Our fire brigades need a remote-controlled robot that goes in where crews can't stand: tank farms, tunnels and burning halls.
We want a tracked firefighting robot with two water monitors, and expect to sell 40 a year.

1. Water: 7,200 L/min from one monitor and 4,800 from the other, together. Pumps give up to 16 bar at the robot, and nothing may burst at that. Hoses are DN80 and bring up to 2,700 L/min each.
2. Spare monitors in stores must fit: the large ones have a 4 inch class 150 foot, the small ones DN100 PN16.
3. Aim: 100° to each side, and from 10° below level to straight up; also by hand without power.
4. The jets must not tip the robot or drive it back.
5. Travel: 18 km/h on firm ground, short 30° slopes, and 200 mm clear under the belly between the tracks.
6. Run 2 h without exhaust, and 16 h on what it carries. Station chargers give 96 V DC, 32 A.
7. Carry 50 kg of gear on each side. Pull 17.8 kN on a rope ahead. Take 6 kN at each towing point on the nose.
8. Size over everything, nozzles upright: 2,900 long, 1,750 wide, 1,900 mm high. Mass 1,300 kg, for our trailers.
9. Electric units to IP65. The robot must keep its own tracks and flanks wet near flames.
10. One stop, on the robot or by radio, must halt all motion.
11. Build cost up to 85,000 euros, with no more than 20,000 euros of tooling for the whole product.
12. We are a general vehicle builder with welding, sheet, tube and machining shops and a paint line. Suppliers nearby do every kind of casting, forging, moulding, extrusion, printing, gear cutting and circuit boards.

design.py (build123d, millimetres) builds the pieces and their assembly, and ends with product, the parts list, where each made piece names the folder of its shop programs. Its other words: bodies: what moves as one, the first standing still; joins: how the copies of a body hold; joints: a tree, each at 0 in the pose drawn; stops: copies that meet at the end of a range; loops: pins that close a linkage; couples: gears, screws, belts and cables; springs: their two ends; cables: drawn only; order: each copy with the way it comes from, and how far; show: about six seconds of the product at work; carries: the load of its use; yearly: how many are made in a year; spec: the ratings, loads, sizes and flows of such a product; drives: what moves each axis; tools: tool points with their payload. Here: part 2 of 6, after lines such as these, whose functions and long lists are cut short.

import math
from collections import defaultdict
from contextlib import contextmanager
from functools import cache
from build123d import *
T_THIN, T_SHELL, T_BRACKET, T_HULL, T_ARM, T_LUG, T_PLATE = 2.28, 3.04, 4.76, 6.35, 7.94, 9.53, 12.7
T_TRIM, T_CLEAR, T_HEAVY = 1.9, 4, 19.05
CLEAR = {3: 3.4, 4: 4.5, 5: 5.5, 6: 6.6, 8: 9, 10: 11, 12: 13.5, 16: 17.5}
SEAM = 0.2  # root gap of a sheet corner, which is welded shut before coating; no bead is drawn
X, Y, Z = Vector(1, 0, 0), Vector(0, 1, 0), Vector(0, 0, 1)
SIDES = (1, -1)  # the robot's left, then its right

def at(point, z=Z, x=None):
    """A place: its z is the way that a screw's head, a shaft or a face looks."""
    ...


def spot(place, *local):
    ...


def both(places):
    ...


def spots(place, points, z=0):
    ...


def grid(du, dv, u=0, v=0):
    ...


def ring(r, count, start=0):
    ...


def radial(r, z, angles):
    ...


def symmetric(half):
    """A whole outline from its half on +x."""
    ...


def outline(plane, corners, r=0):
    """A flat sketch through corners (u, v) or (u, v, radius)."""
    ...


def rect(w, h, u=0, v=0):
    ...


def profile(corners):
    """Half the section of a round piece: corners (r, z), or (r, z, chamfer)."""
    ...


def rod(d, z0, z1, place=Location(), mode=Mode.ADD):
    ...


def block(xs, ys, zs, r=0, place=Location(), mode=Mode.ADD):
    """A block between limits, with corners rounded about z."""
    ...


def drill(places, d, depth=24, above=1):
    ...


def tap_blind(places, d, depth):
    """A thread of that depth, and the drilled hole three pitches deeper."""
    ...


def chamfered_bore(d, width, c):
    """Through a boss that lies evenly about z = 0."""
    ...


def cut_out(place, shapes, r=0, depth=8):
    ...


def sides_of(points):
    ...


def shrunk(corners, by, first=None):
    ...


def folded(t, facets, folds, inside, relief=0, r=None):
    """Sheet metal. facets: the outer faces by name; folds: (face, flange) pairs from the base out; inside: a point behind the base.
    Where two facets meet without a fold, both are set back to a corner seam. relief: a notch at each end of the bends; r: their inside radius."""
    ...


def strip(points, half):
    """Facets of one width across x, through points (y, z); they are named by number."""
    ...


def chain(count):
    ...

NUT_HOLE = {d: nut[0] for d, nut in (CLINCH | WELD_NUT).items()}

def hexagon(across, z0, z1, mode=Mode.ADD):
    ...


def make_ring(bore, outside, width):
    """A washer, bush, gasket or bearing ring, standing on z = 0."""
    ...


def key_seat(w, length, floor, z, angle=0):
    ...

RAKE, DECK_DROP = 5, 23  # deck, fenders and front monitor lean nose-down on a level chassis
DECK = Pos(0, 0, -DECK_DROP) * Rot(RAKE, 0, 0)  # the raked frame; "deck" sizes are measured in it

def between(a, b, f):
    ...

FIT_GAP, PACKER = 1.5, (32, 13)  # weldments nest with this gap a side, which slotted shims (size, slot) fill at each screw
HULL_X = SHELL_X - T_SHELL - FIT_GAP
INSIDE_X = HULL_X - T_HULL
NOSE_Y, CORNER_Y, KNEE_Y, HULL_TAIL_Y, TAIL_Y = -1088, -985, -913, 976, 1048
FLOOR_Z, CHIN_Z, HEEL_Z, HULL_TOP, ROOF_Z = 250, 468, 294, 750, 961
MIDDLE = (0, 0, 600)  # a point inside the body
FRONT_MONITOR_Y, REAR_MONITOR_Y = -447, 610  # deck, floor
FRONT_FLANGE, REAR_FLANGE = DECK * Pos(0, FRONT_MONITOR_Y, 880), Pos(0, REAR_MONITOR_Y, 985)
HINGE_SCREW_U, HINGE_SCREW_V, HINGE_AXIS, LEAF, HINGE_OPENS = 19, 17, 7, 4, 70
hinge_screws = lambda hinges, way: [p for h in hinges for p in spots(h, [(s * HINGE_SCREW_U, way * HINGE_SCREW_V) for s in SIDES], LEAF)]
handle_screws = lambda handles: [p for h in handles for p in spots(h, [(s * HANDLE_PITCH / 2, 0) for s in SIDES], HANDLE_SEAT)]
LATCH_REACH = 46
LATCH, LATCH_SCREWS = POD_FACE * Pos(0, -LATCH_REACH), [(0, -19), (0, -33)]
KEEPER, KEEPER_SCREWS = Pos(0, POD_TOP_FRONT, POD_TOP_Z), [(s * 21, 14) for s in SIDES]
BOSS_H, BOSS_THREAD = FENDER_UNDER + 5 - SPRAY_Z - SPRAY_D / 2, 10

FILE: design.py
@cache
def make_hinge_flap(stop):
    with BuildPart() as p:
        block((-28, 28), (6.5, 25), (0, LEAF), 3)
        block((-10, 10), (1, 8), (0, LEAF))
        rod(12, -10, 10, at((0, 0, HINGE_AXIS), X))
        block((-10, 10), (0, stop), (LEAF - HINGE_AXIS, HINGE_AXIS - LEAF), place=Pos(0, 0, HINGE_AXIS) * Rot(180 - HINGE_OPENS, 0, 0))  # meets the fixed leaf when open
        rod(5.1, -11, 11, at((0, 0, HINGE_AXIS), X), Mode.SUBTRACT)
        drill(hinge_screws([Location()], 1), CLEAR[5])
    return p.part


@cache
def make_handle():
    with BuildPart() as p:
        extrude(outline(Plane.XZ, symmetric([(56, 38, 8), (67, 0), (45, 0), (41, 28, 6)])), amount=11, both=True)
        drill(handle_screws([Location()]), CLEAR[5])
        drill(handle_screws([Location()]), 10.5, 0, 40)
    return p.part


LATCH_PIVOT, LATCH_OPENS, LATCH_HOOK = (0, -4, 9), 90, LATCH_REACH + 12


@cache
def make_latch_base():
    with BuildPart() as p:
        block((-16, 16), (-40, 4), (0, 2), 3)
        for s in SIDES:
            block(sorted((s * 13.2, s * 16)), (-12, 1), (0, 14))
        rod(4, -14, 14, at(LATCH_PIVOT, X))
        block((-14, 14), (-12, -9), (11, 14))  # stops the open lever
        drill(spots(Pos(0, 0, 2), LATCH_SCREWS), CLEAR[5])
    return p.part


@cache
def make_latch_lever():
    """Its window drops over the keeper, and bears on it in line with the pivot."""
    # lever and sprung over-centre loop as one solid
    with BuildPart() as p:
        extrude(outline(Plane.YZ, [(-9, 4, 4.99), (LATCH_HOOK + 7, 4, 2), (LATCH_HOOK + 7, 14, 4), (-9, 14, 4.99)]), amount=13, both=True)
        block((-8, 8), (6, LATCH_HOOK + 0.05), (0, 20), 2, mode=Mode.SUBTRACT)
        rod(4.1, -14, 14, at(LATCH_PIVOT, X), Mode.SUBTRACT)
    return p.part


@cache
def make_latch_keeper():
    post = KEEPER.inverse() * LATCH
    with BuildPart() as p:
        block((-13, 13), (LATCH_HOOK - 9, LATCH_HOOK), (-14, 4), place=post)
        block((-6, 6), (LATCH_HOOK - 9, LATCH_HOOK), (4, 12), place=post)
        split(bisect_by=Plane.XY)
        block((-28, 28), (4, 24), (0, 2), 3)
        cut_out(Location(), [rect(CLEAR[5], CLEAR[5] + 5, u, v) for u, v in KEEPER_SCREWS], CLEAR[5] / 2, 3)  # slots, to set the latch's pull
    return p.part


# ================================================================ running gear
TRACK_X, TRACK_W, BELT, RIDGE, TREAD = 596, 280, 20, 8, 7
HORN_H, HORN_W, CORD = 38, 60, 7.5  # the steel cords lie that far outside the inner face, and the pitch is measured on them
WHEEL_R, SPROCKET_R, SPROCKET_TEETH = 120, 150, 9
AXLE_Z = BELT + RIDGE + TREAD + WHEEL_R
SPROCKET, IDLER = (-795, 408), (310, 592)
ROAD_WHEELS = [(-550, 1), (-110, 1), (385, -1), (830, -1)]  # y, and whether the pivot lies behind or ahead
ARM_L, ARM_DROOP, IDLER_RISE = 232, 37, 14  # length and degrees
WHEEL_SWING, IDLER_SWING = (-8, 20), (-14, 20)  # degrees from the ride height; the idler gives and takes track as the corner wheels swing
ARM_EAR, FRONT_DAMPER_TOP, DAMPER_TOP, TENSIONER_TOP = (130, 52), (-146, 128), (-84, 75), (-260, 94)  # in the arm's frame
STRUT_TOPS = [FRONT_DAMPER_TOP] + [DAMPER_TOP] * (len(ROAD_WHEELS) - 1) + [TENSIONER_TOP]
strut_length = lambda top: math.dist(ARM_EAR, top)
strokes = lambda swing, top: [strut_length(top) - (Vector(*ARM_EAR).rotate(Axis.Z, a) - Vector(*top)).length for a in swing]
POST_D, POST_BORE, JOURNAL, BOSS_W, HUB_W, WEB = 50.8, (32, 110), 40, 50, 52, 20
POST_FOOT, POST_PILOT, POST_FILLET, POST_THREAD, POST_SINK = 45, (20, 5), 2, 30, 26.9  # its spigots in the hull and in the outer frame
WHEEL_BEARING = (30, 62, 38)  # double row, sealed
WHEEL_GAP, WHEEL_W, WHEEL_WEB = 33, 90, 14
ROLLER_R, ROLLER_W = 75, 60  # return rollers each side of the last damper's eye keep the horns off it when the idler gives
ROLLER_HUB_L = ROLLER_W + 2 * WHEEL_GAP - BOSS_W
SKIRT_X = 763
FRAME_X = SKIRT_X - T_ARM - T_PLATE


def arm_frame(axle, along, across):
    """On the left side: the origin at the pivot, x toward the axle, y the way that the load moves the wheel."""
    along, across = Vector(0, *along), Vector(0, *across)
    return at(Vector(TRACK_X, *axle) - along * ARM_L, along.cross(across), along)


DROOP, RISE = polar(1, ARM_DROOP), polar(1, IDLER_RISE)
LEFT_ARMS = [arm_frame((y, AXLE_Z), (-s * DROOP[0], -DROOP[1]), (-s * DROOP[1], DROOP[0])) for y, s in ROAD_WHEELS] + [arm_frame(IDLER, RISE, (RISE[1], -RISE[0]))]
POSTS = [tuple(spot(a, *uv))[1:] for a, top in zip(LEFT_ARMS, STRUT_TOPS) for uv in ((0, 0), top)]
ROLLER = POSTS[2 * len(ROAD_WHEELS) - 1]
PLAIN_POSTS = [yz for yz in POSTS if yz != ROLLER]
strut_frame = lambda top: Pos(*top) * Rot(0, 0, math.degrees(math.atan2(ARM_EAR[1] - top[1], ARM_EAR[0] - top[0])))
SPRING = dict(wire=10.5, outer=52, start=34, fitted_length=136, free_length=148)
FRONT_SPRING = dict(wire=15, outer=78, start=34, fitted_length=200, free_length=237)  # the first wheels carry the nose, half of the weight
IDLER_SPRING = dict(wire=11, outer=58, start=34, fitted_length=155, free_length=183)
SKIRT = [(372, 655, 55), (-149, 534, 60), (-925, 527, 105), (-952, 390, 70), (-571, 72, 28), (-292, 247), (-99, 72, 28), (175, 248), (369, 78, 28), (697, 203), (858, 72, 30), (908, 150, 60), (897, 246, 30)]
SKIRT_SCREWS = [*[(-630, z) for z in (497, 414, 330, 168)], *[(-25, z) for z in (524, 400, 316, 187)], *[(490, z) for z in (525, 400, 316, 190)],
                *[(y, 465) for y in (-895, -777, -668)], *[(y, 234) for y in (846, 766, 680, 590, 520)]]
FRAME = [(-915, 443), (-915, 487), (-655, 487), (-655, 517), (-607, 517), (-607, 435), (-400, 435), (-355, 515), (-295, 515), (-250, 435), (-50, 435), (-50, 544), (115, 570), (115, 500), (200, 435), (465, 435), (465, 545), (513, 545), (513, 435), (640, 435), (680, 300),
         (680, 256), (866, 256), (866, 212), (513, 212), (513, 168), (465, 168), (465, 268), (0, 268), (0, 165), (-50, 165), (-50, 268), (-607, 268), (-607, 150), (-645, 150), (-655, 200), (-655, 443)]
FLASHES = {"long": ([(594, 429, 0.8), (355, 476), (232, 454), (-560, 449), (-750, 423, 0.8)], [(510, 437), (355, 458), (-160, 439), (-600, 434)]),
           "short": ([(26, 378, 0.8), (-337, 376, 0.8), (-249, 352)], [(-100, 373), (-240, 364), (-280, 369)])}
side_plane = lambda x: at((x, 0, 0), X, Y)

# Track drive, along z of its own frame from the hull's outer face
DRIVE = at((HULL_X, *SPROCKET), X, Y)
DRIVE_PILOT, DRIVE_FLANGE, DRIVE_SCREWS = 110, 14, ring(80, 6, 30)
TAPER = (40, 80, 19.75)  # 30208
CONES, SEAL_Z, HUB_Z = (22, 66), 92, (119.5, 201.5)
SHAFT_END, KEY, KEY_DEEP, SHIM = 35, (10, 8), 5, 0.5
KEYS = {"Reducer key": (-33, 50), "Sprocket key": (159.5, 70)}  # middle and length of each pair, at 180 degrees
KEYWAY, SPIGOT_Z = SHAFT_END / 2 + 3.3, CONES[0] - TAPER[2] - SHIM
REDUCER_L, MOTOR_L, BRAKE_L, MOTOR_SHAFT, DRIVE_RATIO = 150, 190, 58, 24, 25
MOTOR_RPM, DRIVE_TORQUE = 8500, (495, 800)  # top speed; N m at the sprocket: rated, and the inverter's limit, near which the track slips
MOTOR_Z = -T_HULL - REDUCER_L
BRAKE_Z = MOTOR_Z - MOTOR_L
MOTOR_SCREWS, BRAKE_SCREWS = ring(104, 4, 45), ring(66, 3, 90)


@cache
def track_runs():
    """The belt's inner face, round the rollers, the sprocket and the corner wheels: (centre, radius, first and last angle of the outward normal)."""
    wheels = [(ROLLER, ROLLER_R), (IDLER, WHEEL_R), (SPROCKET, SPROCKET_R), ((ROAD_WHEELS[0][0], AXLE_Z), WHEEL_R), ((ROAD_WHEELS[-1][0], AXLE_Z), WHEEL_R)]
    leave = [math.degrees(math.atan2(b[1] - a[1], b[0] - a[0]) - math.acos((r - s) / math.dist(a, b))) for (a, r), (b, s) in sides_of(wheels)]
    return [(c, r, leave[k - 1], leave[k - 1] + (leave[k] - leave[k - 1]) % 360) for k, (c, r) in enumerate(wheels)]


def on_wheel(centre, r, angle):
    return Vector(0, *centre) + Vector(0, *polar(r, angle))


def track_places(pitch, multiple=1):
    """Places at even steps round the belt, near that pitch on its cords, z outward; the first lies where the belt meets the sprocket."""
    runs = track_runs()[2:] + track_runs()[:2]
    legs = [(run, (run[1] + CORD) * math.radians(run[3] - run[2]), on_wheel(*after[:3]) - on_wheel(*run[:2], run[3])) for run, after in sides_of(runs)]
    length = sum(arc + line.length for _, arc, line in legs)
    count, places = multiple * round(length / pitch / multiple), []
    for k in range(count):
        s = k * length / count
        for (centre, r, first, last), arc, line in legs:
            if s <= arc + line.length:
                angle = min(first + math.degrees(s / (r + CORD)), last)
                places.append(at(on_wheel(centre, r, angle) + line.normalized() * max(s - arc, 0), (0, *polar(1, angle)), X))
                break
            s -= arc + line.length
    return places


def belt_face(out):
    arcs = [[on_wheel(c, r + out, a) for a in (first, (first + last) / 2, last)] for c, r, first, last in track_runs()]
    return Face(Wire([e for a, b in sides_of(arcs) for e in (Edge.make_three_point_arc(*a), Edge.make_line(a[2], b[0]))]))


def tread_row(blocks):
    with BuildPart() as p:
        extrude(outline(Plane.YZ, symmetric([(22, BELT - 4), (16, BELT + RIDGE)])), amount=TRACK_W / 2 - 2, both=True)
        extrude([outline(Plane.XY.offset(BELT + RIDGE), b) for b in blocks], amount=TREAD)
    return p.part


@cache
def make_track():
    """An endless steel-corded rubber belt: rows of bars and of blocks in turn outside, drive horns inside."""
    bars = tread_row([rect(w, 9, u, v) for u, w in ((-76, 78), (0, 56), (76, 78)) for v in (-8, 8)])
    studs = tread_row([[(u + a, b) for a, b in symmetric([(14, -12), (27, 0), (14, 12)])] for u in (-96, -32, 32, 96)])
    horn = Solid.extrude(outline(Plane.YZ.offset(-HORN_W / 2), symmetric([(23, 4), (5, -HORN_H)])), X * HORN_W)
    with BuildPart() as p:
        extrude(belt_face(BELT), amount=TRACK_W / 2, both=True)
        extrude(belt_face(0), amount=TRACK_W, both=True, mode=Mode.SUBTRACT)
        add([place * (studs if k % 2 else bars) for k, place in enumerate(track_places(66, 2))] + [place * horn for place in track_places(2 * math.pi * (SPROCKET_R + CORD) / SPROCKET_TEETH)])
    return p.part


@cache
def make_post(hub=0):
    """Carries an arm or a damper between the hull and the outer frame; z runs outward from the hull's inner face. hub: room for a roller each side."""
    shoulder, end = TRACK_X - BOSS_W / 2 - hub - 0.2 - INSIDE_X, FRAME_X - INSIDE_X
    foot, r, journal, pilot, tip = POST_FOOT / 2, POST_D / 2, JOURNAL / 2 - 0.03, POST_PILOT[0] / 2 - 0.05, end + POST_PILOT[1]
    with BuildPart() as p:
        revolve(outline(Plane.XZ, [(0, 0), (foot - 1, 0), (foot, 1), (foot, T_HULL), (r, T_HULL), (r, shoulder - 0.5), (r - 0.5, shoulder), (journal, shoulder, POST_FILLET), (journal, end - 1), (journal - 1, end),
                                   (pilot, end), (pilot, tip - 1), (pilot - 1, tip), (0, tip)]), Axis.Z)
        tap_blind([Pos(0, 0, tip)], 12, POST_THREAD)
        drill([at((0, 0, 0), -Z)], POST_BORE[0], POST_BORE[1] - hub)
    return p.part


SLEEVE = (POST_D - 10, POST_D, FRAME_X - TRACK_X - BOSS_W / 2 - 0.3)


@cache
def make_post_sleeve(hub=0):
    with BuildPart() as p:
        add(make_ring(*SLEEVE[:2], SLEEVE[2] - hub))
    return p.part


@cache
def make_return_roller():
    half, bore = ROLLER_W / 2, POST_D / 2 + 0.05
    with BuildPart() as p:
        revolve(profile([(bore, -half), (ROLLER_R, -half, 3), (ROLLER_R, half, 3), (bore, half)]), Axis.Z)
    return p.part


@cache
def make_roller_hub():
    # its axle tube and the bearings' inner rings as one solid
    with BuildPart() as p:
        Cylinder(POST_D / 2, ROLLER_HUB_L)
        chamfered_bore(JOURNAL, ROLLER_HUB_L, POST_FILLET)
    return p.part


ARM_BOSSES = [(0, 58, BOSS_W), (ARM_L, 86, HUB_W)]  # place along the arm, diameter, width
DRAFT, BUSH_D, BUSH_L, EAR_PIN, EAR_BUSH, CLIP_GROOVE = 2, 44, 40, 12, 14, (65, 2)
BUSH_LEAD_IN = 0.6


def arm_blank(stock):
    """The arm as cast, with that much stock on the faces of its bosses."""
    web = [(0, -28), (ARM_L, -26), (ARM_L, 26), (ARM_EAR[0] + 42, 24, 14), (ARM_EAR[0] + 12, ARM_EAR[1] + 15, 12), (ARM_EAR[0] - 12, ARM_EAR[1] + 15, 12), (ARM_EAR[0] - 28, 19, 14), (0, 19)]
    with BuildPart() as p:
        extrude(outline(Plane.XY, web), amount=WEB / 2, both=True, taper=DRAFT)
        for u, d, w in ARM_BOSSES:
            high = w / 2 + stock
            top = d / 2 - high * math.tan(math.radians(DRAFT))
            add(Pos(u, 0) * Solid.revolve(profile([(0, -high), (top, -high), (d / 2, 0), (top, high), (0, high)]), 360, Axis.Z))
    return p.part


@cache
def make_arm():
    hub, (_, seat, width) = Pos(ARM_L, 0), WHEEL_BEARING
    with BuildPart() as p:
        add(arm_blank(0))
        chamfered_bore(BUSH_D, BOSS_W, BUSH_LEAD_IN)
        rod(seat - 8, -HUB_W, HUB_W, hub, Mode.SUBTRACT)
        rod(seat, -width / 2, HUB_W, hub, Mode.SUBTRACT)
        rod(CLIP_GROOVE[0], width / 2, width / 2 + CLIP_GROOVE[1] + 0.15, hub, Mode.SUBTRACT)
        drill([Pos(*ARM_EAR, WEB)], EAR_BUSH, 2 * WEB)
    return p.part


WHEEL_SEAT = WHEEL_GAP + WHEEL_WEB


@cache
def make_wheel():
    """Half of a twin wheel; z runs outward from the track's middle."""
    bore, inner, outer = WHEEL_BEARING[0] / 2, WHEEL_BEARING[2] / 2, WHEEL_GAP + WHEEL_W
    with BuildPart() as p:
        revolve(profile([(bore, inner, 0.5), (20, inner, 0.5), (20, WHEEL_GAP), (WHEEL_R, WHEEL_GAP, 3), (WHEEL_R, outer, 3), (WHEEL_R - 12, outer, 2),
                         (WHEEL_R - 16, WHEEL_SEAT, 6), (bore, WHEEL_SEAT, 0.5)]), Axis.Z)
    return p.part


@cache
def make_axle():
    r = WHEEL_BEARING[0] / 2 - 0.005
    with BuildPart() as p:
        revolve(profile([(0, -WHEEL_SEAT - 8), (21, -WHEEL_SEAT - 8, 1), (21, -WHEEL_SEAT), (r, -WHEEL_SEAT), (r, WHEEL_SEAT - 1, 1), (0, WHEEL_SEAT - 1)]), Axis.Z)
        tap_blind([Pos(0, 0, WHEEL_SEAT - 1)], 12, 26)
    return p.part


@cache
def make_end_washer():
    with BuildPart() as p:
        add(make_ring(CLEAR[12], 50, T_ARM))
    return p.part


FORK, STRUT_L, STRUT_BORE = 36, 125, (40, 110)
spring_end = lambda spring: spring["start"] + spring["fitted_length"]
STRUT_AXIS, FORK_L, SPRING_SEAT = at((0, 0, 0), X), strut_length(DAMPER_TOP) - spring_end(SPRING), 6
DAMPERS = {"Damper": (28, 12, DAMPER_TOP, SPRING), "Front damper": (46, 16, FRONT_DAMPER_TOP, FRONT_SPRING)}  # body, rod, upper eye, spring
TENSION_SCREW, TENSION_FLATS, TENSION_NUT = 20, 14, (30, 10)  # M20 with spanner flats; ISO 4035: across flats, height


def strut_body(d, spring):
    """Along x from its upper eye, which is bushed."""
    rod(spring["outer"], spring["start"] - 7, spring["start"], STRUT_AXIS)
    rod(JOURNAL + 12, -BOSS_W / 2, BOSS_W / 2)
    rod(d, 15, STRUT_L, STRUT_AXIS)
    chamfered_bore(JOURNAL + 0.05, BOSS_W, POST_FILLET)
    rod(22.1, *STRUT_BORE, STRUT_AXIS, Mode.SUBTRACT)


def strut_rod(d, swing, top, spring):
    """Its head ends the way out, and its collar the way in."""
    (out, home), eye, seat = strokes(swing, top), strut_length(top), spring_end(spring)
    foot = eye - FORK_L
    rod(spring["outer"], seat, seat + SPRING_SEAT, STRUT_AXIS)
    rod(22, STRUT_BORE[1] + out - 10, STRUT_BORE[1] + out, STRUT_AXIS)
    rod(d, STRUT_BORE[1] + out, foot + SPRING_SEAT, STRUT_AXIS)
    rod(24, STRUT_L + home, seat + SPRING_SEAT, STRUT_AXIS)
    extrude(outline(Plane.XY, [(foot + 5, -13), (eye + 13, -13, 12), (eye + 13, 13, 12), (foot + 5, 13)]), amount=FORK / 2, both=True)
    block((foot + 12, eye + 20), (-20, 20), (-WEB / 2 - 1, WEB / 2 + 1), mode=Mode.SUBTRACT)
    rod(EAR_PIN + 0.05, -FORK, FORK, Pos(eye, 0), Mode.SUBTRACT)


@cache
def make_damper_body(kind):
    body, shaft, _, spring = DAMPERS[kind]
    with BuildPart() as p:
        strut_body(body, spring)
        rod(shaft + 0.1, STRUT_BORE[1], STRUT_L, STRUT_AXIS, Mode.SUBTRACT)
    return p.part


@cache
def make_damper_rod(kind):
    _, shaft, top, spring = DAMPERS[kind]
    with BuildPart() as p:
        strut_rod(shaft, WHEEL_SWING, top, spring)
    return p.part


@cache
def make_tensioner_body():
    """A damped strut whose recoil spring presses the idler out against the track. The spring lies ahead of the arm's pivot."""
    with BuildPart() as p:
        strut_body(32, IDLER_SPRING)
        rod(TENSION_SCREW + 0.1, STRUT_BORE[1], STRUT_L, STRUT_AXIS, Mode.SUBTRACT)
    return p.part


@cache
def make_tensioner_rod():
    """A nut behind the spring's seat sets the tension, and a second locks it. The flats pass between the arm's boss and a damper's eye."""
    # rod, seat and nuts as one solid
    (across, high), nut, fork = TENSION_NUT, spring_end(IDLER_SPRING) + SPRING_SEAT, strut_length(TENSIONER_TOP) - FORK_L
    with BuildPart() as p:
        strut_rod(TENSION_SCREW, IDLER_SWING, TENSIONER_TOP, IDLER_SPRING)
        extrude([outline(STRUT_AXIS * Pos(0, 0, nut + k * high), ring(across / math.sqrt(3), 6, 30 * k)) for k in range(2)], amount=high)
        for s in SIDES:
            block((nut + 2 * high, fork), sorted((s * TENSION_FLATS / 2, s * TENSION_SCREW)), (-TENSION_SCREW, TENSION_SCREW), mode=Mode.SUBTRACT)
    return p.part


@cache
def make_coil_spring(kind):
    # the room that its coils fill
    spring = IDLER_SPRING if kind == "Tensioner" else DAMPERS[kind][-1]
    with BuildPart() as p:
        add(make_ring(spring["outer"] - 2 * spring["wire"], spring["outer"], spring["fitted_length"]))
    return p.part

@cache
def make_clevis_pin():
    half, r = FORK / 2 + 0.1, EAR_PIN / 2 - 0.03
    with BuildPart() as p:
        revolve(profile([(0, half + 4), (9, half + 4, 1), (9, half), (r, half), (r, -half), (4.5, -half), (4.5, -half - 1.15), (r, -half - 1.15), (r, -half - 4, 0.8), (0, -half - 4)]), Axis.Z)
    return p.part


@cache
def make_outer_frame():
    top = Pos(0, 0, T_PLATE)
    with BuildPart() as p:
        extrude(outline(Plane.XY, FRAME, 8), amount=T_PLATE)
        cut_out(top, [rect(195, 100, -495, 352), rect(110, 100, -240, 352), rect(215, 100, 345, 352), rect(70, 110, 555, 330)], 20, 15)
        drill(spots(top, SKIRT_SCREWS), 6)
    return p.part


@cache
def make_side_frame(side):
    """The outer frame, countersunk on the face that the skirt lies on."""
    with BuildPart() as p:
        add(make_outer_frame())
        with Locations(*spots(Pos(0, 0, T_PLATE), POSTS)):
            CounterSinkHole(POST_PILOT[0] / 2, POST_SINK / 2, counter_sink_angle=90)
        if side < 0:
            mirror(about=Plane.YZ, mode=Mode.REPLACE)
    return p.part


@cache
def make_skirt():
    with BuildPart() as p:
        extrude(outline(Plane.XY, SKIRT), amount=T_ARM)
        drill(spots(Pos(0, 0, T_ARM), SKIRT_SCREWS), CLEAR[6])
        drill([s for _, screws in FLASHES.values() for s in spots(Pos(0, 0, T_ARM), screws)], 4)
    return p.part


@cache
def make_flash(kind):
    corners, screws = FLASHES[kind]
    with BuildPart() as p:
        extrude(outline(Plane.XY, corners), amount=T_TRIM)
        drill(spots(Pos(0, 0, T_TRIM), screws), CLEAR[4])
    return p.part


@cache
def make_drive_housing():
    cup, back = TAPER[1] / 2, CONES[1] + TAPER[2]
    with BuildPart() as p:
        revolve(profile([(cup, -6, 1), (DRIVE_PILOT / 2, -6, 1), (DRIVE_PILOT / 2, 0), (95, 0, 0.5), (95, DRIVE_FLANGE, 1), (52, DRIVE_FLANGE, 3), (52, SEAL_Z + 13, 3), (22, SEAL_Z + 13, 0.5),
                         (22, SEAL_Z + 8), (31, SEAL_Z + 8), (31, SEAL_Z - 1), (34, back), (cup, back)]), Axis.Z)
        drill(spots(Pos(0, 0, DRIVE_FLANGE), DRIVE_SCREWS), CLEAR[10], DRIVE_FLANGE)
    return p.part


@cache
def make_drive_shaft():
    end, seat = SHAFT_END / 2 - 0.02, TAPER[0] / 2 + 0.015
    with BuildPart() as p:
        revolve(profile([(0, -62), (end, -62, 1), (end, -4), (seat, -4, 1), (seat, CONES[0]), (24.5, CONES[0], 0.5), (24.5, CONES[1], 0.5), (seat, CONES[1]), (seat, HUB_Z[0], 0.5), (end, HUB_Z[0]),
                         (end, HUB_Z[1] - 1, 1), (0, HUB_Z[1] - 1)]), Axis.Z)
        tap_blind([Pos(0, 0, HUB_Z[1] - 1)], 12, 24)
        for z, length in KEYS.values():
            for angle in (0, 180):
                key_seat(KEY[0], length, SHAFT_END / 2 - KEY_DEEP, z, angle)
    return p.part


@cache
def make_taper_cup():
    with BuildPart() as p:
        revolve(profile([(33.2, 0), (TAPER[1] / 2, 0, 1), (TAPER[1] / 2, 16), (37.2, 16)]), Axis.Z)
    return p.part


@cache
def make_taper_cone():
    with BuildPart() as p:
        revolve(profile([(TAPER[0] / 2, 1.75), (33.6, 1.75), (37.1, 15.8), (29, TAPER[2]), (TAPER[0] / 2, TAPER[2], 1)]), Axis.Z)
    return p.part


SPROCKET_HUB, SPROCKET_WEB, SPROCKET_RIM = (70, HUB_Z[1] - HUB_Z[0]), 14, 34


def sprocket_blank(stock):
    """The sprocket as cast, with that much stock on the ends of its hub; the track's horns drop into its gaps."""
    slope, hub, half, rim = math.tan(math.radians(DRAFT)), SPROCKET_HUB[0] / 2, SPROCKET_HUB[1] / 2 + stock, SPROCKET_RIM / 2
    side = [(SPROCKET_R - rim * slope, rim), (100, rim, 3), (94, SPROCKET_WEB / 2, 6), (hub, SPROCKET_WEB / 2, 8), (hub - half * slope, half), (0, half)]
    gap = [(SPROCKET_R - HORN_H - 2, -7, 5), (SPROCKET_R + 6, -31), (SPROCKET_R + 6, 31), (SPROCKET_R - HORN_H - 2, 7, 5)]
    with BuildPart() as p:
        revolve(outline(Plane.XZ, [(SPROCKET_R, 0), *side, *[(r, -z, *c) for r, z, *c in side[::-1]]]), Axis.Z)
        for k in range(SPROCKET_TEETH):
            extrude(outline(Rot(0, 0, k * 360 / SPROCKET_TEETH), gap), amount=rim + 1, both=True, taper=-DRAFT, mode=Mode.SUBTRACT)
    return p.part


@cache
def make_sprocket():
    half = SPROCKET_HUB[1] / 2
    with BuildPart() as p:
        add(sprocket_blank(0))
        revolve(profile([(0, -half), (SHAFT_END / 2 + 0.5, -half), (SHAFT_END / 2, 0.5 - half), (SHAFT_END / 2, half - 0.5), (SHAFT_END / 2 + 0.5, half), (0, half)]), Axis.Z, mode=Mode.SUBTRACT)
        block((-KEYWAY, KEYWAY), (-KEY[0] / 2, KEY[0] / 2), (-half, half), mode=Mode.SUBTRACT)
    return p.part


@cache
def make_reducer_case():
    with BuildPart() as p:
        revolve(profile([(30, SPIGOT_Z), (39.95, SPIGOT_Z, 0.5), (39.95, -T_HULL), (95, -T_HULL, 1), (95, -26), (84, -26), (84, MOTOR_Z + 18), (115, MOTOR_Z + 18), (115, MOTOR_Z, 1),
                         (55, MOTOR_Z), (55, MOTOR_Z + 12), (72, MOTOR_Z + 12), (72, -30), (30, -30)]), Axis.Z)
        drill(spots(Pos(0, 0, -T_HULL), DRIVE_SCREWS), 10, 18)
        drill(spots(Pos(0, 0, MOTOR_Z + 18), MOTOR_SCREWS), 10, 18)
    return p.part


@cache
def make_reducer_carrier():
    with BuildPart() as p:
        revolve(profile([(SHAFT_END / 2, -5, 0.5), (29.95, -5), (29.95, -30.1), (70, -30.1), (70, MOTOR_Z + 12.1), (16.05, MOTOR_Z + 12.1), (16.05, -80), (0, -80), (0, -64), (SHAFT_END / 2, -64)]), Axis.Z)
        block((-KEYWAY, KEYWAY), (-KEY[0] / 2, KEY[0] / 2), (-64, 0), mode=Mode.SUBTRACT)
    return p.part


@cache
def make_reducer_sun():
    with BuildPart() as p:
        rod(32, MOTOR_Z + 1, -80.1)
        rod(MOTOR_SHAFT + 0.03, MOTOR_Z, MOTOR_Z + 42, mode=Mode.SUBTRACT)
        block((0, MOTOR_SHAFT / 2 + 2.2), (-4.02, 4.02), (MOTOR_Z, MOTOR_Z + 42), mode=Mode.SUBTRACT)
    return p.part


@cache
def make_motor_stator():
    with BuildPart() as p:
        revolve(profile([(15.05, MOTOR_Z + 4), (54.95, MOTOR_Z + 4, 0.5), (54.95, MOTOR_Z), (115, MOTOR_Z, 1), (115, MOTOR_Z - 12), (90, MOTOR_Z - 12), (90, BRAKE_Z, 4), (15.05, BRAKE_Z), (15.05, BRAKE_Z + 20),
                         (52, BRAKE_Z + 20), (52, MOTOR_Z - 20), (15.05, MOTOR_Z - 20)]), Axis.Z)
        rod(36, MOTOR_Z, MOTOR_Z + 5, mode=Mode.SUBTRACT)
        block((-45, 45), (80, 122), (MOTOR_Z - 140, MOTOR_Z - 50), 6)  # terminal box
        drill(spots(Pos(0, 0, MOTOR_Z), MOTOR_SCREWS), CLEAR[10], 13)
        drill(spots(Pos(0, 0, BRAKE_Z + 14), BRAKE_SCREWS), 8, 14, 0)
    return p.part


@cache
def make_motor_rotor():
    with BuildPart() as p:
        rod(102, BRAKE_Z + 20.1, MOTOR_Z - 20.1)
        rod(30, BRAKE_Z, MOTOR_Z + 1)
        rod(MOTOR_SHAFT, MOTOR_Z, MOTOR_Z + 40)
        block((0, MOTOR_SHAFT / 2 + 2), (-4, 4), (MOTOR_Z + 5, MOTOR_Z + 37))  # key
        extrude(outline(Plane.XY.offset(BRAKE_Z - 24), ring(12, 6)), amount=30)
    return p.part


@cache
def make_brake_magnet():
    with BuildPart() as p:
        revolve(profile([(58, BRAKE_Z), (76, BRAKE_Z), (76, BRAKE_Z - BRAKE_L + 8, 2), (35, BRAKE_Z - BRAKE_L + 8), (35, BRAKE_Z - BRAKE_L, 2), (0, BRAKE_Z - BRAKE_L), (0, BRAKE_Z - 28), (20, BRAKE_Z - 28), (20, BRAKE_Z - 12.2),
                         (58, BRAKE_Z - 12.2)]), Axis.Z)
        drill(spots(Pos(0, 0, BRAKE_Z), BRAKE_SCREWS), CLEAR[8], BRAKE_L)
    return p.part


@cache
def make_brake_disc():
    with BuildPart() as p:
        rod(112, BRAKE_Z - 12.1, BRAKE_Z - 0.1)
        extrude(outline(Plane.XY.offset(BRAKE_Z - 13), ring(12.05, 6)), amount=14, mode=Mode.SUBTRACT)
    return p.part


# ================================================================ waterways
MAIN_X, MAIN_D, REAR_D, PIPE_WALL = 326, 114.3, 88.9, 3  # DN100 and DN80, thin-walled
MAIN_BEND, TEE, SHORT_BEND, LONG_BEND = 152.4, 105, 76.2, 114.3  # ASME B16.9 butt-weld fittings
INLET_DIP, INLET_PITCH, INLET_SCREWS = 19, 152, grid(104, 104)
COLLECTOR, COLLECTOR_DEEP, INLET_FLANGE, INLET_THREAD = (152.4, 304.8), 60, 16, 11
COLLECTOR_BACK = T_HEAVY + COLLECTOR_DEEP + T_PLATE
INLET_FACES = [Pos(0, s * INLET_PITCH / 2, T_HEAVY) for s in SIDES]
INLET_WAY = Vector(0, *polar(1, -INLET_DIP))
COLLECTORS = [*[at((s * MAIN_X, 1017, 597), INLET_WAY, -X) for s in SIDES], at((0, 1033, 795), INLET_WAY, -X) * Rot(0, 0, 90)]
INLETS = [at(spot(c, 0, s * INLET_PITCH / 2, 0), INLET_WAY, -X) for c in COLLECTORS for s in SIDES]
_, MAIN_START, MAIN_Z = spot(DECK.inverse() * COLLECTORS[0], 0, 0, -COLLECTOR_BACK)
_, REAR_START, REAR_MAIN_Z = spot(COLLECTORS[2], 0, 0, -COLLECTOR_BACK)
FLANGE_T, FLANGE_STUD, FLANGE_SOCKET, GASKET_SEAT = 22, 65, 8, (158, 1.6)
FLANGES = {"front": (229, 190.5, MAIN_D), "rear": (220, 180, REAR_D)}  # 4 inch class 150 and DN100 PN16: across, bolt circle, pipe
flange_bolts = lambda kind: ring(FLANGES[kind][1] / 2, 8, 22.5)
PIPES = {  # across, length, mitre
    "side main": (MAIN_D, MAIN_START - FRONT_MONITOR_Y - MAIN_BEND, INLET_DIP + RAKE),
    "cross nipple": (MAIN_D, MAIN_X - MAIN_BEND - TEE, 0),
    "front riser": (MAIN_D, (DECK.inverse() * FRONT_FLANGE).position.Z - FLANGE_SOCKET - MAIN_Z - TEE, 0),
    "rear main": (REAR_D, REAR_START - REAR_MONITOR_Y - SHORT_BEND, INLET_DIP),
    "rear riser": (REAR_D, REAR_FLANGE.position.Z - FLANGE_SOCKET - REAR_MAIN_Z - SHORT_BEND, 0),
}
BRIDGE_X, BRIDGE_Z, BRIDGE_HALF, HOOP_Z, HANGER_Y = INSIDE_X - FIT_GAP, 800, 113, 938, 860
FRONT_BRIDGE_BOLTS = [DECK * at((HULL_X, FRONT_MONITOR_Y + v, 670), X) for v in (-75, 35)]
HOOP, HOOP_HALF, RIB_DEEP = [(BRIDGE_X, 742), (200, HOOP_Z)], 90, 55
RIB_Y = HOOP_HALF - T_HULL - 2
REAR_BRIDGE = Pos(0, REAR_MONITOR_Y) * Rot(0, 0, 90)
HOOP_BOLTS = [at((HULL_X, REAR_MONITOR_Y + s * 70, 668), X) for s in SIDES]
HANGER_BOLTS = [DECK * at((HULL_X, HANGER_Y - 48, MAIN_Z + s * 45), X) for s in SIDES]
BRIDGE_FLOOR, DIAPHRAGM_Z, DIAPHRAGM_W = 735, 903, 300  # each riser is welded into two plates, which take its moment as a pair of forces
EAR_Y, EAR_REACH, EAR_Z = HULL_TAIL_Y - T_HULL - FIT_GAP, 235, (684, 830)
EAR_BOLTS = [at((203, HULL_TAIL_Y, z), Y) for z in (700, 734)]
FRONT_BOX, WINCH_RELAY, FUSE_BLOCK = (DECK * at((x, FRONT_MONITOR_Y - BRIDGE_HALF, z), -Y, way) for x, z, way in ((200, 760, X), (-140, 760, X), (-300, 755, Z)))  # on the bridges, under the hatches
FUSE_SCREWS = grid(0, 112)[:2]
REAR_BOX, JUNCTION_SCREWS = at((BRIDGE_X - T_HULL, REAR_MONITOR_Y, 703), -X, -Y), grid(150, 0)[::2]
VALVE_BOSS_H, VALVE_SPIGOT, VALVE_BORE, VALVE_PORTS = 22, 17.9, 12, (40, 68)
SPRAY_TAP_HOLE = at((0, -MAIN_D / 2, 25), -Y, X)
SPRAY_TAP = DECK * Pos(0, FRONT_MONITOR_Y, MAIN_Z + TEE) * SPRAY_TAP_HOLE
DRAIN_TAP_HOLE, DRAIN_LEAN = at((MAIN_D / 2, 0, PIPES["cross nipple"][1] / 2), X, Z), 55  # forward from straight down, clear of the battery
CROSS_NIPPLES = [DECK * at((s * TEE, FRONT_MONITOR_Y, MAIN_Z), X * s, (0, *polar(1, -90 - DRAIN_LEAN))) for s in SIDES]
COLLECTOR_DRAIN = at((-55, -131, 0), -Z, -Y)
DRAIN_VALVES = [n * DRAIN_TAP_HOLE * Pos(0, 0, VALVE_BOSS_H) for n in CROSS_NIPPLES] + [c * Pos(0, 0, -COLLECTOR_BACK) * COLLECTOR_DRAIN for c in COLLECTORS]
DRAIN_OUTLET = at((30, 0, 8), X)


@cache
def make_pipe(kind):
    d, length, mitre = PIPES[kind]
    with BuildPart() as p:
        add(make_ring(d - 2 * PIPE_WALL, d, length + d))
        split(bisect_by=Plane((0, 0, length), z_dir=(math.sin(math.radians(mitre)), 0, math.cos(math.radians(mitre)))), keep=Keep.BOTTOM)
        if kind in PIPE_TAPS:
            drill([PIPE_TAPS[kind]], VALVE_SPIGOT + 0.1, 8)
    return p.part


@cache
def make_bend(d, radius, angle):
    """A butt-weld bend: it starts along z and turns toward x."""
    with BuildPart() as p:
        with BuildSketch():
            Circle(d / 2)
            Circle(d / 2 - PIPE_WALL, mode=Mode.SUBTRACT)
        revolve(axis=Axis((radius, 0, 0), Y), revolution_arc=angle)
        if angle == 180:
            drill([RETURN_TAP], VALVE_SPIGOT + 0.1, 8)
    return p.part


@cache
def make_tee():
    with BuildPart() as p:
        for d, mode in ((MAIN_D, Mode.ADD), (MAIN_D - 2 * PIPE_WALL, Mode.SUBTRACT)):
            rod(d, -TEE, TEE, at((0, 0, 0), X), mode)
            rod(d - 0.2, 0, TEE, mode=mode)
    return p.part


@cache
def make_collector_wall():
    with BuildPart() as p:
        extrude(outline(Plane.XY, rect(*COLLECTOR), 2 * T_HULL), amount=COLLECTOR_DEEP)
        extrude(outline(Plane.XY, rect(*[v - 2 * T_HULL for v in COLLECTOR]), T_HULL), amount=COLLECTOR_DEEP, mode=Mode.SUBTRACT)
    return p.part


@cache
def make_collector_face():
    with BuildPart() as p:
        extrude(outline(Plane.XY, rect(*COLLECTOR), 2 * T_HULL), amount=T_HEAVY)
        drill(INLET_FACES, 84)
        tap_blind([s for face in INLET_FACES for s in spots(face, INLET_SCREWS)], 8, INLET_THREAD)
    return p.part


@cache
def make_collector_back():
    with BuildPart() as p:
        extrude(outline(Plane.XY, rect(*COLLECTOR), 2 * T_HULL), amount=T_PLATE)
        drill([Pos(0, 0, T_PLATE)], 82)
        drill([COLLECTOR_DRAIN], 18)
    return p.part


@cache
def make_inlet():
    """A DN80 male hose coupling on a check valve."""
    # one solid, with its flap open
    with BuildPart() as p:
        block((-66, 66), (-66, 66), (0, INLET_FLANGE), 14)
        revolve(profile([(0, 14), (60, 14), (60, 142), (64, 142), (64, 150, 1.5), (47, 150), (47, 180, 2), (44, 180), (44, 188), (47, 188), (47, 194), (39, 194), (39, 222), (41, 222), (41, 235, 2), (0, 235)]), Axis.Z)
        block((-30, 30), (50, 70), (14, 62), 3)  # the flap's hinge
        revolve(profile([(0, 0), (42, 0), (42, 130), (33, 160), (33, 235), (0, 235)]), Axis.Z, mode=Mode.SUBTRACT)
        revolve(profile([(46.7, 0), (51.5, 0), (51.5, 2.8), (46.7, 2.8)]), Axis.Z, mode=Mode.SUBTRACT)
        drill(spots(Pos(0, 0, INLET_FLANGE), INLET_SCREWS), CLEAR[8], INLET_FLANGE)
    return p.part


@cache
def make_deck_flange(kind):
    d, _, pipe = FLANGES[kind]
    seat, deep = GASKET_SEAT
    with BuildPart() as p:
        revolve(profile([(pipe / 2 + 0.2, -FLANGE_T, 1), (d / 2, -FLANGE_T, 1), (d / 2, 0, 1), (seat / 2, 0), (seat / 2, -deep), (pipe / 2 - PIPE_WALL, -deep), (pipe / 2 - PIPE_WALL, -FLANGE_SOCKET),
                         (pipe / 2 + 0.2, -FLANGE_SOCKET)]), Axis.Z)
        drill(spots(Location(), flange_bolts(kind)), 16)
    return p.part


@cache
def make_front_bridge():
    plan = rect(2 * BRIDGE_X, 2 * BRIDGE_HALF, 0, FRONT_MONITOR_Y)
    legs = lambda a, b: [(*between(b, a, 0.07), 648), (*between(a, b, 0.07), 648)]
    walls = {k: [(*a, BRIDGE_Z), (*b, BRIDGE_Z), (*b, BRIDGE_FLOOR), *(legs(a, b) if k % 2 else []), (*a, BRIDGE_FLOOR)] for k, (a, b) in enumerate(sides_of(plan))}
    with BuildPart() as p:
        add(folded(T_HULL, {"top": [(*c, BRIDGE_Z) for c in plan], **walls}, [("top", k) for k in (0, 2, 1, 3)], (0, FRONT_MONITOR_Y, 700)))
        drill([Pos(0, FRONT_MONITOR_Y, BRIDGE_Z)], MAIN_D + 0.4)
        block((-HULL_X, HULL_X), (FRONT_MONITOR_Y + 55, FRONT_MONITOR_Y + 130), (640, BRIDGE_FLOOR), mode=Mode.SUBTRACT)  # clear of the fender arms' nuts
        drill(both([DECK.inverse() * b for b in FRONT_BRIDGE_BOLTS]), NUT_HOLE[12])
        drill([DECK.inverse() * s for s in spots(FRONT_BOX, JUNCTION_SCREWS) + spots(WINCH_RELAY, JUNCTION_SCREWS) + spots(FUSE_BLOCK, FUSE_SCREWS)], 5, 8)
    return p.part


@cache
def make_rear_bridge():
    """In its own frame the hoop spans y."""
    with BuildPart() as p:
        add(folded(T_HULL, strip(symmetric([(BRIDGE_X, 642), *HOOP]), HOOP_HALF), [(2, 1), (1, 0), (2, 3), (3, 4)], MIDDLE))
        drill([Pos(0, 0, HOOP_Z)], REAR_D + 0.4)
        drill([at((b.position.Y - REAR_MONITOR_Y, s * HULL_X, b.position.Z), Y * s) for b in HOOP_BOLTS for s in SIDES], NUT_HOLE[8])
        drill(spots(REAR_BRIDGE.inverse() * REAR_BOX, JUNCTION_SCREWS), 5, 8)
    return p.part


@cache
def make_bridge_rib():
    """Two of them stiffen the rear bridge against the jet's recoil."""
    knee, shoulder = shrunk(symmetric([(BRIDGE_X, 642), *HOOP]), T_HULL)[1:3]
    with BuildPart() as p:
        extrude(outline(Plane.XY, symmetric([(knee[0], knee[1] - 10), (knee[0], knee[1], 10), (*shoulder, 10)]) + symmetric([(knee[0] - 20, knee[1] - 10), (shoulder[0] - 18, shoulder[1] - RIB_DEEP, 30)])[::-1]), amount=T_HULL)
    return p.part


@cache
def make_bridge_floor():
    """Closes the front bridge into a box."""
    with BuildPart() as p:
        extrude(outline(Plane.XY, rect(2 * (BRIDGE_X - T_HULL - SEAM), 2 * (BRIDGE_HALF - T_HULL)), 12), amount=T_SHELL)
        drill([Pos(0, 0, T_SHELL)], MAIN_D + 0.4)
    return p.part


@cache
def make_bridge_diaphragm():
    with BuildPart() as p:
        extrude(outline(Plane.XY, rect(DIAPHRAGM_W, 2 * RIB_Y), 3), amount=T_HULL)
        drill([Pos(0, 0, T_HULL)], REAR_D + 0.4)
    return p.part


@cache
def make_collector_ear():
    """Two of them lead the hoses' pull on the rear collector into the hull's tail."""
    side, (low, high) = COLLECTOR[1] / 2, EAR_Z
    with BuildPart() as p:
        extrude(outline(Plane.XY, [(side, high), (side, low + 40), (side + 32, low, 8), (EAR_REACH, low, 8), (EAR_REACH, HULL_TOP, 8), (side + 12, high)]), amount=T_HULL)
        drill([Pos(b.position.X, b.position.Z, T_HULL) for b in EAR_BOLTS], NUT_HOLE[8])
    return p.part


@cache
def make_pipe_hanger():
    """In its own frame the pipe runs along z, and the hull's side lies toward y."""
    wall = BRIDGE_X - MAIN_X
    with BuildPart() as p:
        add(folded(T_HULL, strip([(-72, 0), (wall, 0), (wall, -72)], 72), chain(2), (0, 0, -50)))
        drill([Location()], MAIN_D + 0.4)
        drill([at((s * 45, wall, -48), Y) for s in SIDES], NUT_HOLE[8])
    return p.part


@cache
def make_spray_nozzle():
    with BuildPart() as p:
        revolve(profile([(2, -BOSS_THREAD), (5, -BOSS_THREAD, 0.6), (5, 0), (9, 0), (9, 6), (12, 6), (12, 14, 2), (2, 14)]), Axis.Z)
        hexagon(19, 0, 6)
        drill([Pos(0, 0, 14)], 4)
    return p.part


@cache
def make_nose_nozzle():
    with BuildPart() as p:
        revolve(profile([(0, -26), (5, -26), (5, -14), (8, -14, 0.6), (8, 0), (11, 0), (11, 34, 2), (0, 34)]), Axis.Z)
        hexagon(30, 0, 12)
        drill([Pos(0, 0, 34)], 6, 60)
    return p.part


@cache
def make_hose_fitting():
    with BuildPart() as p:
        revolve(profile([(0, -12), (9, -12, 1), (9, 0), (6, 0), (6, 26, 1), (0, 26)]), Axis.Z)
        hexagon(24, 0, 8)
        drill([Pos(0, 0, 26)], 8, 40)
    return p.part


@cache
def make_valve_boss():
    r, bore, top = VALVE_SPIGOT / 2, VALVE_BORE / 2, VALVE_BOSS_H
    with BuildPart() as p:
        revolve(profile([(bore, -4), (r, -4, 0.3), (r, 0), (14, 0), (14, top, 0.5), (9, top), (9, top - 15), (8.25, top - 15), (8.25, 2), (bore, 2)]), Axis.Z)
    return p.part


@cache
def make_spray_valve():
    """One inlet, and two outlets to each side."""
    # one solid, with its seat open
    with BuildPart() as p:
        rod(18, -12, 0)
        rod(26, 0, 26)
        block((-32, 32), (-16, 16), (26, 84), 3)
        rod(34, 84, 122)  # coil
        drill([Pos(0, 0, 74)], VALVE_BORE, 86, 0)
        drill([at((32, 0, z), X) for z in VALVE_PORTS], 8, 66)
    return p.part


@cache
def make_drain_valve():
    """Pressure shuts it; when the hoses go slack its spring opens it, and the waterway empties through the floor."""
    # one solid, with its seat shut
    with BuildPart() as p:
        rod(18, -12, 0)
        hexagon(27, 0, 16)
        rod(10, -20, 0, DRAIN_OUTLET)
        drill([at((0, 0, -12), -Z)], 10, 14)
        drill([DRAIN_OUTLET], 7, 33)
    return p.part


@cache
def make_screw_plug():
    with BuildPart() as p:
        revolve(profile([(0, -12), (9, -12, 1), (9, 0), (11.5, 0), (11.5, 4), (0, 4)]), Axis.Z)
        hexagon(17, 4, 12)
    return p.part


# ================================================================ monitors
# One swivel in two sizes, named by its spigot
FRONT, REAR = 100, 90
MODULE, WORM_D, WHEEL_FACE, BACKLASH = 2.5, 30, 22, 0.2
WORM_TEETH = {FRONT: 50, REAR: 46}
HELIX = math.degrees(math.asin(MODULE / WORM_D))
WORM_LEAD = round(math.pi * MODULE / math.cos(math.radians(HELIX)), 3)
pitch_radius = lambda size: WORM_TEETH[size] * WORM_LEAD / math.pi / 2
worm_offset = lambda size: round(pitch_radius(size) + WORM_D / 2, 2)
case_radius = lambda size: size / 2 + 28.5
swivel_screws = lambda size: [polar(size / 2 + 22, a) for a in (range(45, 316, 30) if size == FRONT else (45, 87, 128, 170, 275, 315))]  # the rear ones straddle the outlet's bend
CASE_HALF, CASE_FLOOR, CASE_ROOM, BARREL_HALF, CAP_T, CAP_PILOT, BASE_T, BASE_THREAD = 22, 12.5, 16.5, 50, 6, 3.5, 20, 12
RACE_Z, RACE, RACE_SHOULDER = (-33, -20), 12.5, 8
CLIP_T, CLIP_DEEP, CLIP_PLAY, CLIP_ROOM = 3, 1.75, 0.15, -38
SEAL_GROOVE, SEAL_DEEP, LEAD_IN, SPIGOT_END, SPIGOT_WALL = (-47, -42), 2.75, (1.44, 2.5), -52, 7  # each seal bore has a 30 degree lead-in
WHEEL_HUB, HUB_TOP, CAP_GROOVE = 7.5, 26, (21, 24.2)
SWIVEL_KEY, SWIVEL_KEY_DEEP, SWIVEL_KEY_Z, SWIVEL_KEYS = (8, 7, 40), 4, 3, (0, 180)  # two low keys, for the spigot is a tube
COLLAR_Z, COLLAR_D, COLLAR_BAND, COLLAR_NOSE, SOCKET_DEEP = 36, 130, (132, 14), (126.5, 2), 34
FINE, RELIEF, RELIEF_DEEP = 2, 4, 1.6  # the pitch of the waterway's threads, and their run-out grooves
SOCKET_GASKET, GASKET, SQUEEZE = (88, 104), 3, 0.6
LOCK_SCREWS = [22.5 + 45 * k for k in range(8)]
TRUNNION_FACE, TRUNNION_FLANGE = -44, 8
TRUNNION_SCREWS, TRUNNION_DOWELS = [polar(57.5, a) for a in range(0, 360, 30) if a % 180], ring(57.5, 2)
DOWEL_D, DOWEL_SLOT = 6, (7, 6.04)  # the trunnion takes one dowel in a reamed hole, and the other in a close slot that points at the first
WORM_BORE, WORM_BUSH, WORM_JOURNAL, WORM_END, WORM_FLAT, FLAT_L = 36, (30, 44), 18, 14, 5.5, 20
WORM_Z, WORM_THREAD, WORM_PLAY = (-97, 74), 18, 0.05
WORM_CAP, WORM_CAP_SEAT, WORM_CAP_SCREWS = (44, 51), 45, [(0, s * 15) for s in SIDES]
GEAR_MOTOR_SCREWS, FOLDED_REACH = [(16.5, s * 16.5) for s in SIDES], 66
LEAD_CLIP = Pos(worm_offset(REAR) + 16.5, 0, CASE_HALF)
SLEW_Z, LIFT_Y, LIFT_Z, DRUM_X, DRUM_D = 135, -53, 338, (-28, 68), 172  # front monitor, from its flange
LIFT_X = DRUM_X[1] + CASE_HALF
SKIRT_D, OUTLET_X, OUTLET_Z, RIM_H = 150, -30, 262, 28
FRONT_SLEW = FRONT_FLANGE * Pos(0, 0, SLEW_Z)
FRONT_OUTLET = FRONT_FLANGE * Pos(0, LIFT_Y, LIFT_Z)
FRONT_LIFT = FRONT_OUTLET * at((LIFT_X, 0, 0), X, Y)
REAR_SLEW_Z, REAR_SPIGOT_END, REAR_HOUSING_END, LOOP_DROP, REAR_DRIVE_TILT, ADAPTER_H = 1160, 46, -62, 47, 44, 46
REAR_SLEW = at((0, REAR_MONITOR_Y, REAR_SLEW_Z), -Z, Y)  # upside down: the wheel stands, and the case turns
LOOP_TOP = Vector(SHORT_BEND + REAR_SPIGOT_END - REAR_HOUSING_END, REAR_MONITOR_Y, REAR_SLEW_Z - REAR_HOUSING_END + LONG_BEND)
PIPES["loop nipple"] = (REAR_D, LOOP_TOP.X - LONG_BEND, 0)
PIPE_TAPS = {"front riser": SPRAY_TAP_HOLE, "cross nipple": DRAIN_TAP_HOLE, "loop nipple": at((REAR_D / 2, 0, PIPES["loop nipple"][1] - 16), X)}
RETURN_TAP = Pos(LONG_BEND, 0) * Rot(0, 155, 0) * Pos(-LONG_BEND, 0) * radial(REAR_D / 2, 0, [137])[0]  # drains the loop
LOOP_WAY = Vector(0, *polar(1, 180 + LOOP_DROP))
REAR_OUTLET = Pos(0, *tuple(LOOP_TOP + LOOP_WAY * 2 * LONG_BEND)[1:])
REAR_LIFT = REAR_OUTLET * at((SHORT_BEND + REAR_SPIGOT_END, 0, 0), -X, (0, *polar(1, -REAR_DRIVE_TILT)))
OVER = Rot(180, 0, 0)
SWIVELS = {  # size, its frame, the gear case's frame, the bodies of wheel and case
    "front slew": (FRONT, FRONT_SLEW, FRONT_SLEW * OVER, "front body", "frame"),
    "front elevation": (FRONT, FRONT_LIFT, FRONT_LIFT * OVER, "front outlet", "front body"),
    "rear slew": (REAR, REAR_SLEW, REAR_SLEW * OVER, "frame", "rear loop"),
    "rear elevation": (REAR, REAR_LIFT, REAR_LIFT * OVER, "rear outlet", "rear loop"),
}
WORMS = {name: case * at((worm_offset(size), 0, 0), Y, -X) for name, (size, _, case, _, _) in SWIVELS.items()}  # z along the worm, x toward the wheel
HANDWHEEL_Z = {"rear slew": 190, "rear elevation": 305}
STEADY_REACH, _, STEADY_Z = (WORMS["rear elevation"].inverse() * Pos(LOOP_TOP)).position
STEADY, STEADY_BUSH = WORMS["rear elevation"] * Pos(0, 0, STEADY_Z - T_PLATE / 2), (WORM_END, 20, 12)
NOZZLES = {  # z runs along the jet from the outlet's face
    "front": dict(rim=115, thread=126, ring=138, bore=96, throat=88, base=138, step=90, slide=118, length=200, stem=176, baffle=40, spider=T_HEAVY, grooves=(), lug=(88, 208), rod=103, turn=-42,
                  sleeve=[(75, 91, 2), (75, 150), (82, 150, 3), (82, 160), (88, 160, 2), (88, 237, 2), (80, 237)]),
    "rear": dict(rim=90, thread=100, ring=108, bore=76, throat=62, base=100, step=122, slide=84, length=250, stem=230, baffle=64, spider=T_PLATE, grooves=(44, 92), lug=(56, 176), rod=80, turn=168,
                 sleeve=[(52, 123, 2), (52, 150), (56, 150, 1), (56, 192), (64, 192, 0.2), (64, 268, 1), (56, 268)]),
}
NOZZLE_AT = {"front": FRONT_OUTLET * Pos(0, 0, OUTLET_Z), "rear": REAR_OUTLET * Pos(0, 0, SHORT_BEND + ADAPTER_H)}
PATTERN, SPIDER_Z, SPOKE, THROAT_Z, BAFFLE_CONE, BAFFLE_SEAT, STEM_D = 25, GASKET - SQUEEZE, 8, 40, 30, 29, 25.4
# A coupling ring turns behind a circlip on the rim; it draws the barrel's tail down to that circlip, and so squeezes the gasket
COUPLING_LIP, COUPLING_TOP, COUPLING_LUGS, RIM_CLIP = -10, 16, (45, 135, 225, 315), {"front": (CLIP_T, 2), "rear": (CLIP_T, CLIP_DEEP)}  # the circlip: thick, deep
LUG_R, LUG_W, LUG_Z = 74, 16, (-18, 12)
tail_end = lambda kind: COUPLING_LIP + RIM_CLIP[kind][0]
spider_radius = lambda kind: NOZZLES[kind]["rim"] / 2 - 2.6
# The stems set the ring gaps: 3080 and 1970 mm2 pass 7200 and 4800 litres a minute at 8.5 and 9 bar, which takes 14 bar at the inlets.
# The spiders leave 5880 and 3420 mm2 open, the trunnion's windows 9760
RECOIL = {"front": 4800, "rear": 3200}  # newtons at those flows
actuator_screws = lambda n: [at((n["base"] / 2 + 8, s * 11, 26), X) for s in SIDES]
ACTUATOR_Z = 32
lug_screw = lambda n: at((n["lug"][0] + 10, 0, n["lug"][1]), X)
GAUGE = at((6, 64, 190), Y, X)
BOX_PLACE = at((-60, 760, 1310), X, (0, *polar(1, -15)))  # the rear monitor's controller
BOX_SCREWS = [(-40, 0), (60, 0)]
FRONT_LEAD, REAR_LEAD = (-60, -668), (0, 790)


def grooved(r, z0, z1, depth):
    return [(r, z0), (r - depth, z0), (r - depth, z1), (r, z1)]


def rim_groove(kind):
    return grooved(NOZZLES[kind]["rim"] / 2, COUPLING_LIP - CLIP_PLAY, tail_end(kind), RIM_CLIP[kind][1])


WORM_ROOT, WORM_TIP = WORM_D / 2 - 1.25 * MODULE, WORM_D / 2 + MODULE
worm_gap = lambda r: WORM_LEAD / 2 + BACKLASH + 2 * (r - WORM_D / 2) * math.tan(math.radians(20))

def tooth_gap(size, z):
    """What the worm's thread sweeps out of its wheel at that height; d is measured from the worm's axis toward the wheel's."""
    r, offset = pitch_radius(size), worm_offset(size)
    thread = lambda d, s: s * (WORM_LEAD + 2 * BACKLASH - worm_gap(math.hypot(d, z))) / 2 + WORM_LEAD * math.atan2(z, d) / math.tau

    def rolled(d, s):
        contact = (offset - d - r) * 0.02 / (thread(d + 0.01, s) - thread(d - 0.01, s))
        return Vector(offset - d, contact, z).rotate(Axis.Z, math.degrees((thread(d, s) - contact) / r))

    root, out = math.sqrt((WORM_TIP + MODULE / 4) ** 2 - z * z), WORM_ROOT - 0.5
    a, b = ([Vector(offset - root, thread(root, s), z), *(rolled(root + (out - root) * f, s) for f in (0.1, 0.55, 1))] for s in SIDES)
    return Wire([Edge.make_spline(a), Edge.make_line(a[-1], b[-1]), Edge.make_spline(b[::-1]), Edge.make_line(b[0], a[0])])


@cache
def make_worm_wheel(size):
    """Throated, so that its teeth wrap round the worm and bear along a line."""
    bore, hub, throat, half = size / 2, size / 2 + WHEEL_HUB, pitch_radius(size) + MODULE, WHEEL_FACE / 2
    gap = Solid.make_loft([tooth_gap(size, (half + 0.5) * k / 2) for k in range(-2, 3)])
    with BuildPart() as p:
        revolve(profile([(bore, RACE_Z[1], 0.5), (hub, RACE_Z[1], 2), (hub, -half), (throat + 0.4, -half), (throat + 0.4, half), (hub, half), (hub, HUB_TOP, 1), (bore, HUB_TOP, 0.5)]), Axis.Z)
        Torus(worm_offset(size), worm_offset(size) - throat, mode=Mode.SUBTRACT)
        add([Rot(0, 0, k * 360 / WORM_TEETH[size]) * gap for k in range(WORM_TEETH[size])], mode=Mode.SUBTRACT)
        block((-bore - 3.3, bore + 3.3), (-SWIVEL_KEY[0] / 2, SWIVEL_KEY[0] / 2), (RACE_Z[1], HUB_TOP), mode=Mode.SUBTRACT)
    return p.part


def worm_blank(stock=0):
    """Before its thread is cut, with that much stock on the journals."""
    collar, journal, end, thrust = WORM_ROOT - 0.125, (WORM_JOURNAL - WORM_PLAY) / 2 + stock, WORM_END / 2 - 0.02, WORM_BUSH[0] - 0.1
    half = [(end, BARREL_HALF + 2), (journal, BARREL_HALF + 2, 0.5), (journal, thrust), (collar, thrust), (collar, WORM_THREAD), (WORM_TIP, WORM_THREAD, 2)]
    with BuildPart() as p:
        revolve(profile([(0, WORM_Z[1]), (end, WORM_Z[1], 0.8), *half, *[(r, -z, *c) for r, z, *c in half[::-1]], (end, WORM_Z[0], 0.8), (0, WORM_Z[0])]), Axis.Z)
    return p.part


@cache
def make_worm():
    groove = outline(Plane.XZ, [(r, s * worm_gap(r) / 2) for r, s in ((WORM_ROOT, -1), (WORM_TIP + 0.5, -1), (WORM_TIP + 0.5, 1), (WORM_ROOT, 1))])
    turn = Solid.sweep(groove, Edge.make_helix(WORM_LEAD, WORM_LEAD, WORM_D / 2), is_frenet=True)
    with BuildPart() as p:
        add(worm_blank())
        for k in range(-4, 3):
            add(Pos(0, 0, (k + 0.5) * WORM_LEAD) * turn, mode=Mode.SUBTRACT)
        for z in (WORM_Z[0], WORM_Z[1] - FLAT_L):
            block((WORM_FLAT, 10), (-10, 10), (z, z + FLAT_L), mode=Mode.SUBTRACT)
    return p.part


@cache
def make_worm_bush():
    length = WORM_BUSH[1] - WORM_BUSH[0]
    with BuildPart() as p:
        revolve(profile([(WORM_JOURNAL / 2, 0, 0.4), (WORM_BORE / 2 + 0.03, 0, 0.6), (WORM_BORE / 2 + 0.03, length, 0.6), (WORM_JOURNAL / 2, length, 0.4)]), Axis.Z)
    return p.part


def case_outline(size):
    """The gear case seen along the swivel: a ring with a square barrel for the worm."""
    r, edge = case_radius(size), worm_offset(size) + CASE_HALF
    with BuildSketch() as s:
        Circle(r)
        add(outline(Plane.XY, rect(edge, 2 * BARREL_HALF, edge / 2), 2))
        fillet([v for v in s.vertices() if abs(math.hypot(v.X, v.Y) - r) < 1e-3 and abs(abs(v.Y) - BARREL_HALF) < 1e-3], 10)
    return s.sketch


@cache
def make_gear_case(size):
    face = at((worm_offset(size), BARREL_HALF, 0), Y, X)
    with BuildPart() as p:
        extrude(case_outline(size), amount=CASE_HALF, both=True)
        rod(size + 2 * CASE_ROOM, -CASE_HALF, CASE_FLOOR, mode=Mode.SUBTRACT)
        rod(size + 2 * RACE_SHOULDER, 0, CASE_HALF, mode=Mode.SUBTRACT)
        rod(size + 2 * RACE, -RACE_Z[1], CASE_HALF, mode=Mode.SUBTRACT)  # centres on the bearing
        drill([face], WORM_BORE, BARREL_HALF + WORM_BUSH[1], 5)
        drill([face], WORM_JOURNAL + 1, 2 * BARREL_HALF)
        drill(spots(OVER, swivel_screws(size), CASE_HALF), CLEAR[6], 2 * CASE_HALF)
        tap_blind(spots(face, GEAR_MOTOR_SCREWS), 4, 10)
        drill([at((-case_radius(size), 0, 0), -X)], 6, 14)
        if size == REAR:
            back = at((worm_offset(size), -BARREL_HALF, 0), -Y, X)
            rod(WORM_CAP[0] - 2, 0, 10, back, Mode.SUBTRACT)  # spot face for the cap
            drill(spots(back, WORM_CAP_SCREWS), 5, BARREL_HALF - WORM_BUSH[1])
            tap_blind([LEAD_CLIP], 4, 8)
    return p.part


def bearing_seat(size):
    """From the seal bore, through its lead-in, to the face that the gear case lies on."""
    r = size / 2
    return [(r, CLIP_ROOM - LEAD_IN[1]), (r + LEAD_IN[0], CLIP_ROOM), (r + RACE_SHOULDER, CLIP_ROOM), (r + RACE_SHOULDER, RACE_Z[0]), (r + RACE, RACE_Z[0]), (r + RACE, -CASE_HALF)]


@cache
def make_bearing_cap(size):
    """Closes the gear case; its O-ring runs on the wheel's hub."""
    low, top, bore, pilot = CASE_HALF - CAP_PILOT, CASE_HALF + CAP_T, size / 2 + WHEEL_HUB + 0.15, size / 2 + CASE_ROOM - 0.05
    with BuildPart() as p:
        revolve(profile([(pilot, low, 0.6), (pilot, CASE_HALF), (case_radius(size), CASE_HALF, 0.5), (case_radius(size), top, 0.5), (bore, top, 0.5), *grooved(bore, *CAP_GROOVE[::-1], -1.9), (bore, low, 0.5)]), Axis.Z)
        drill(spots(Pos(0, 0, top), swivel_screws(size)), CLEAR[6], CAP_T)
    return p.part
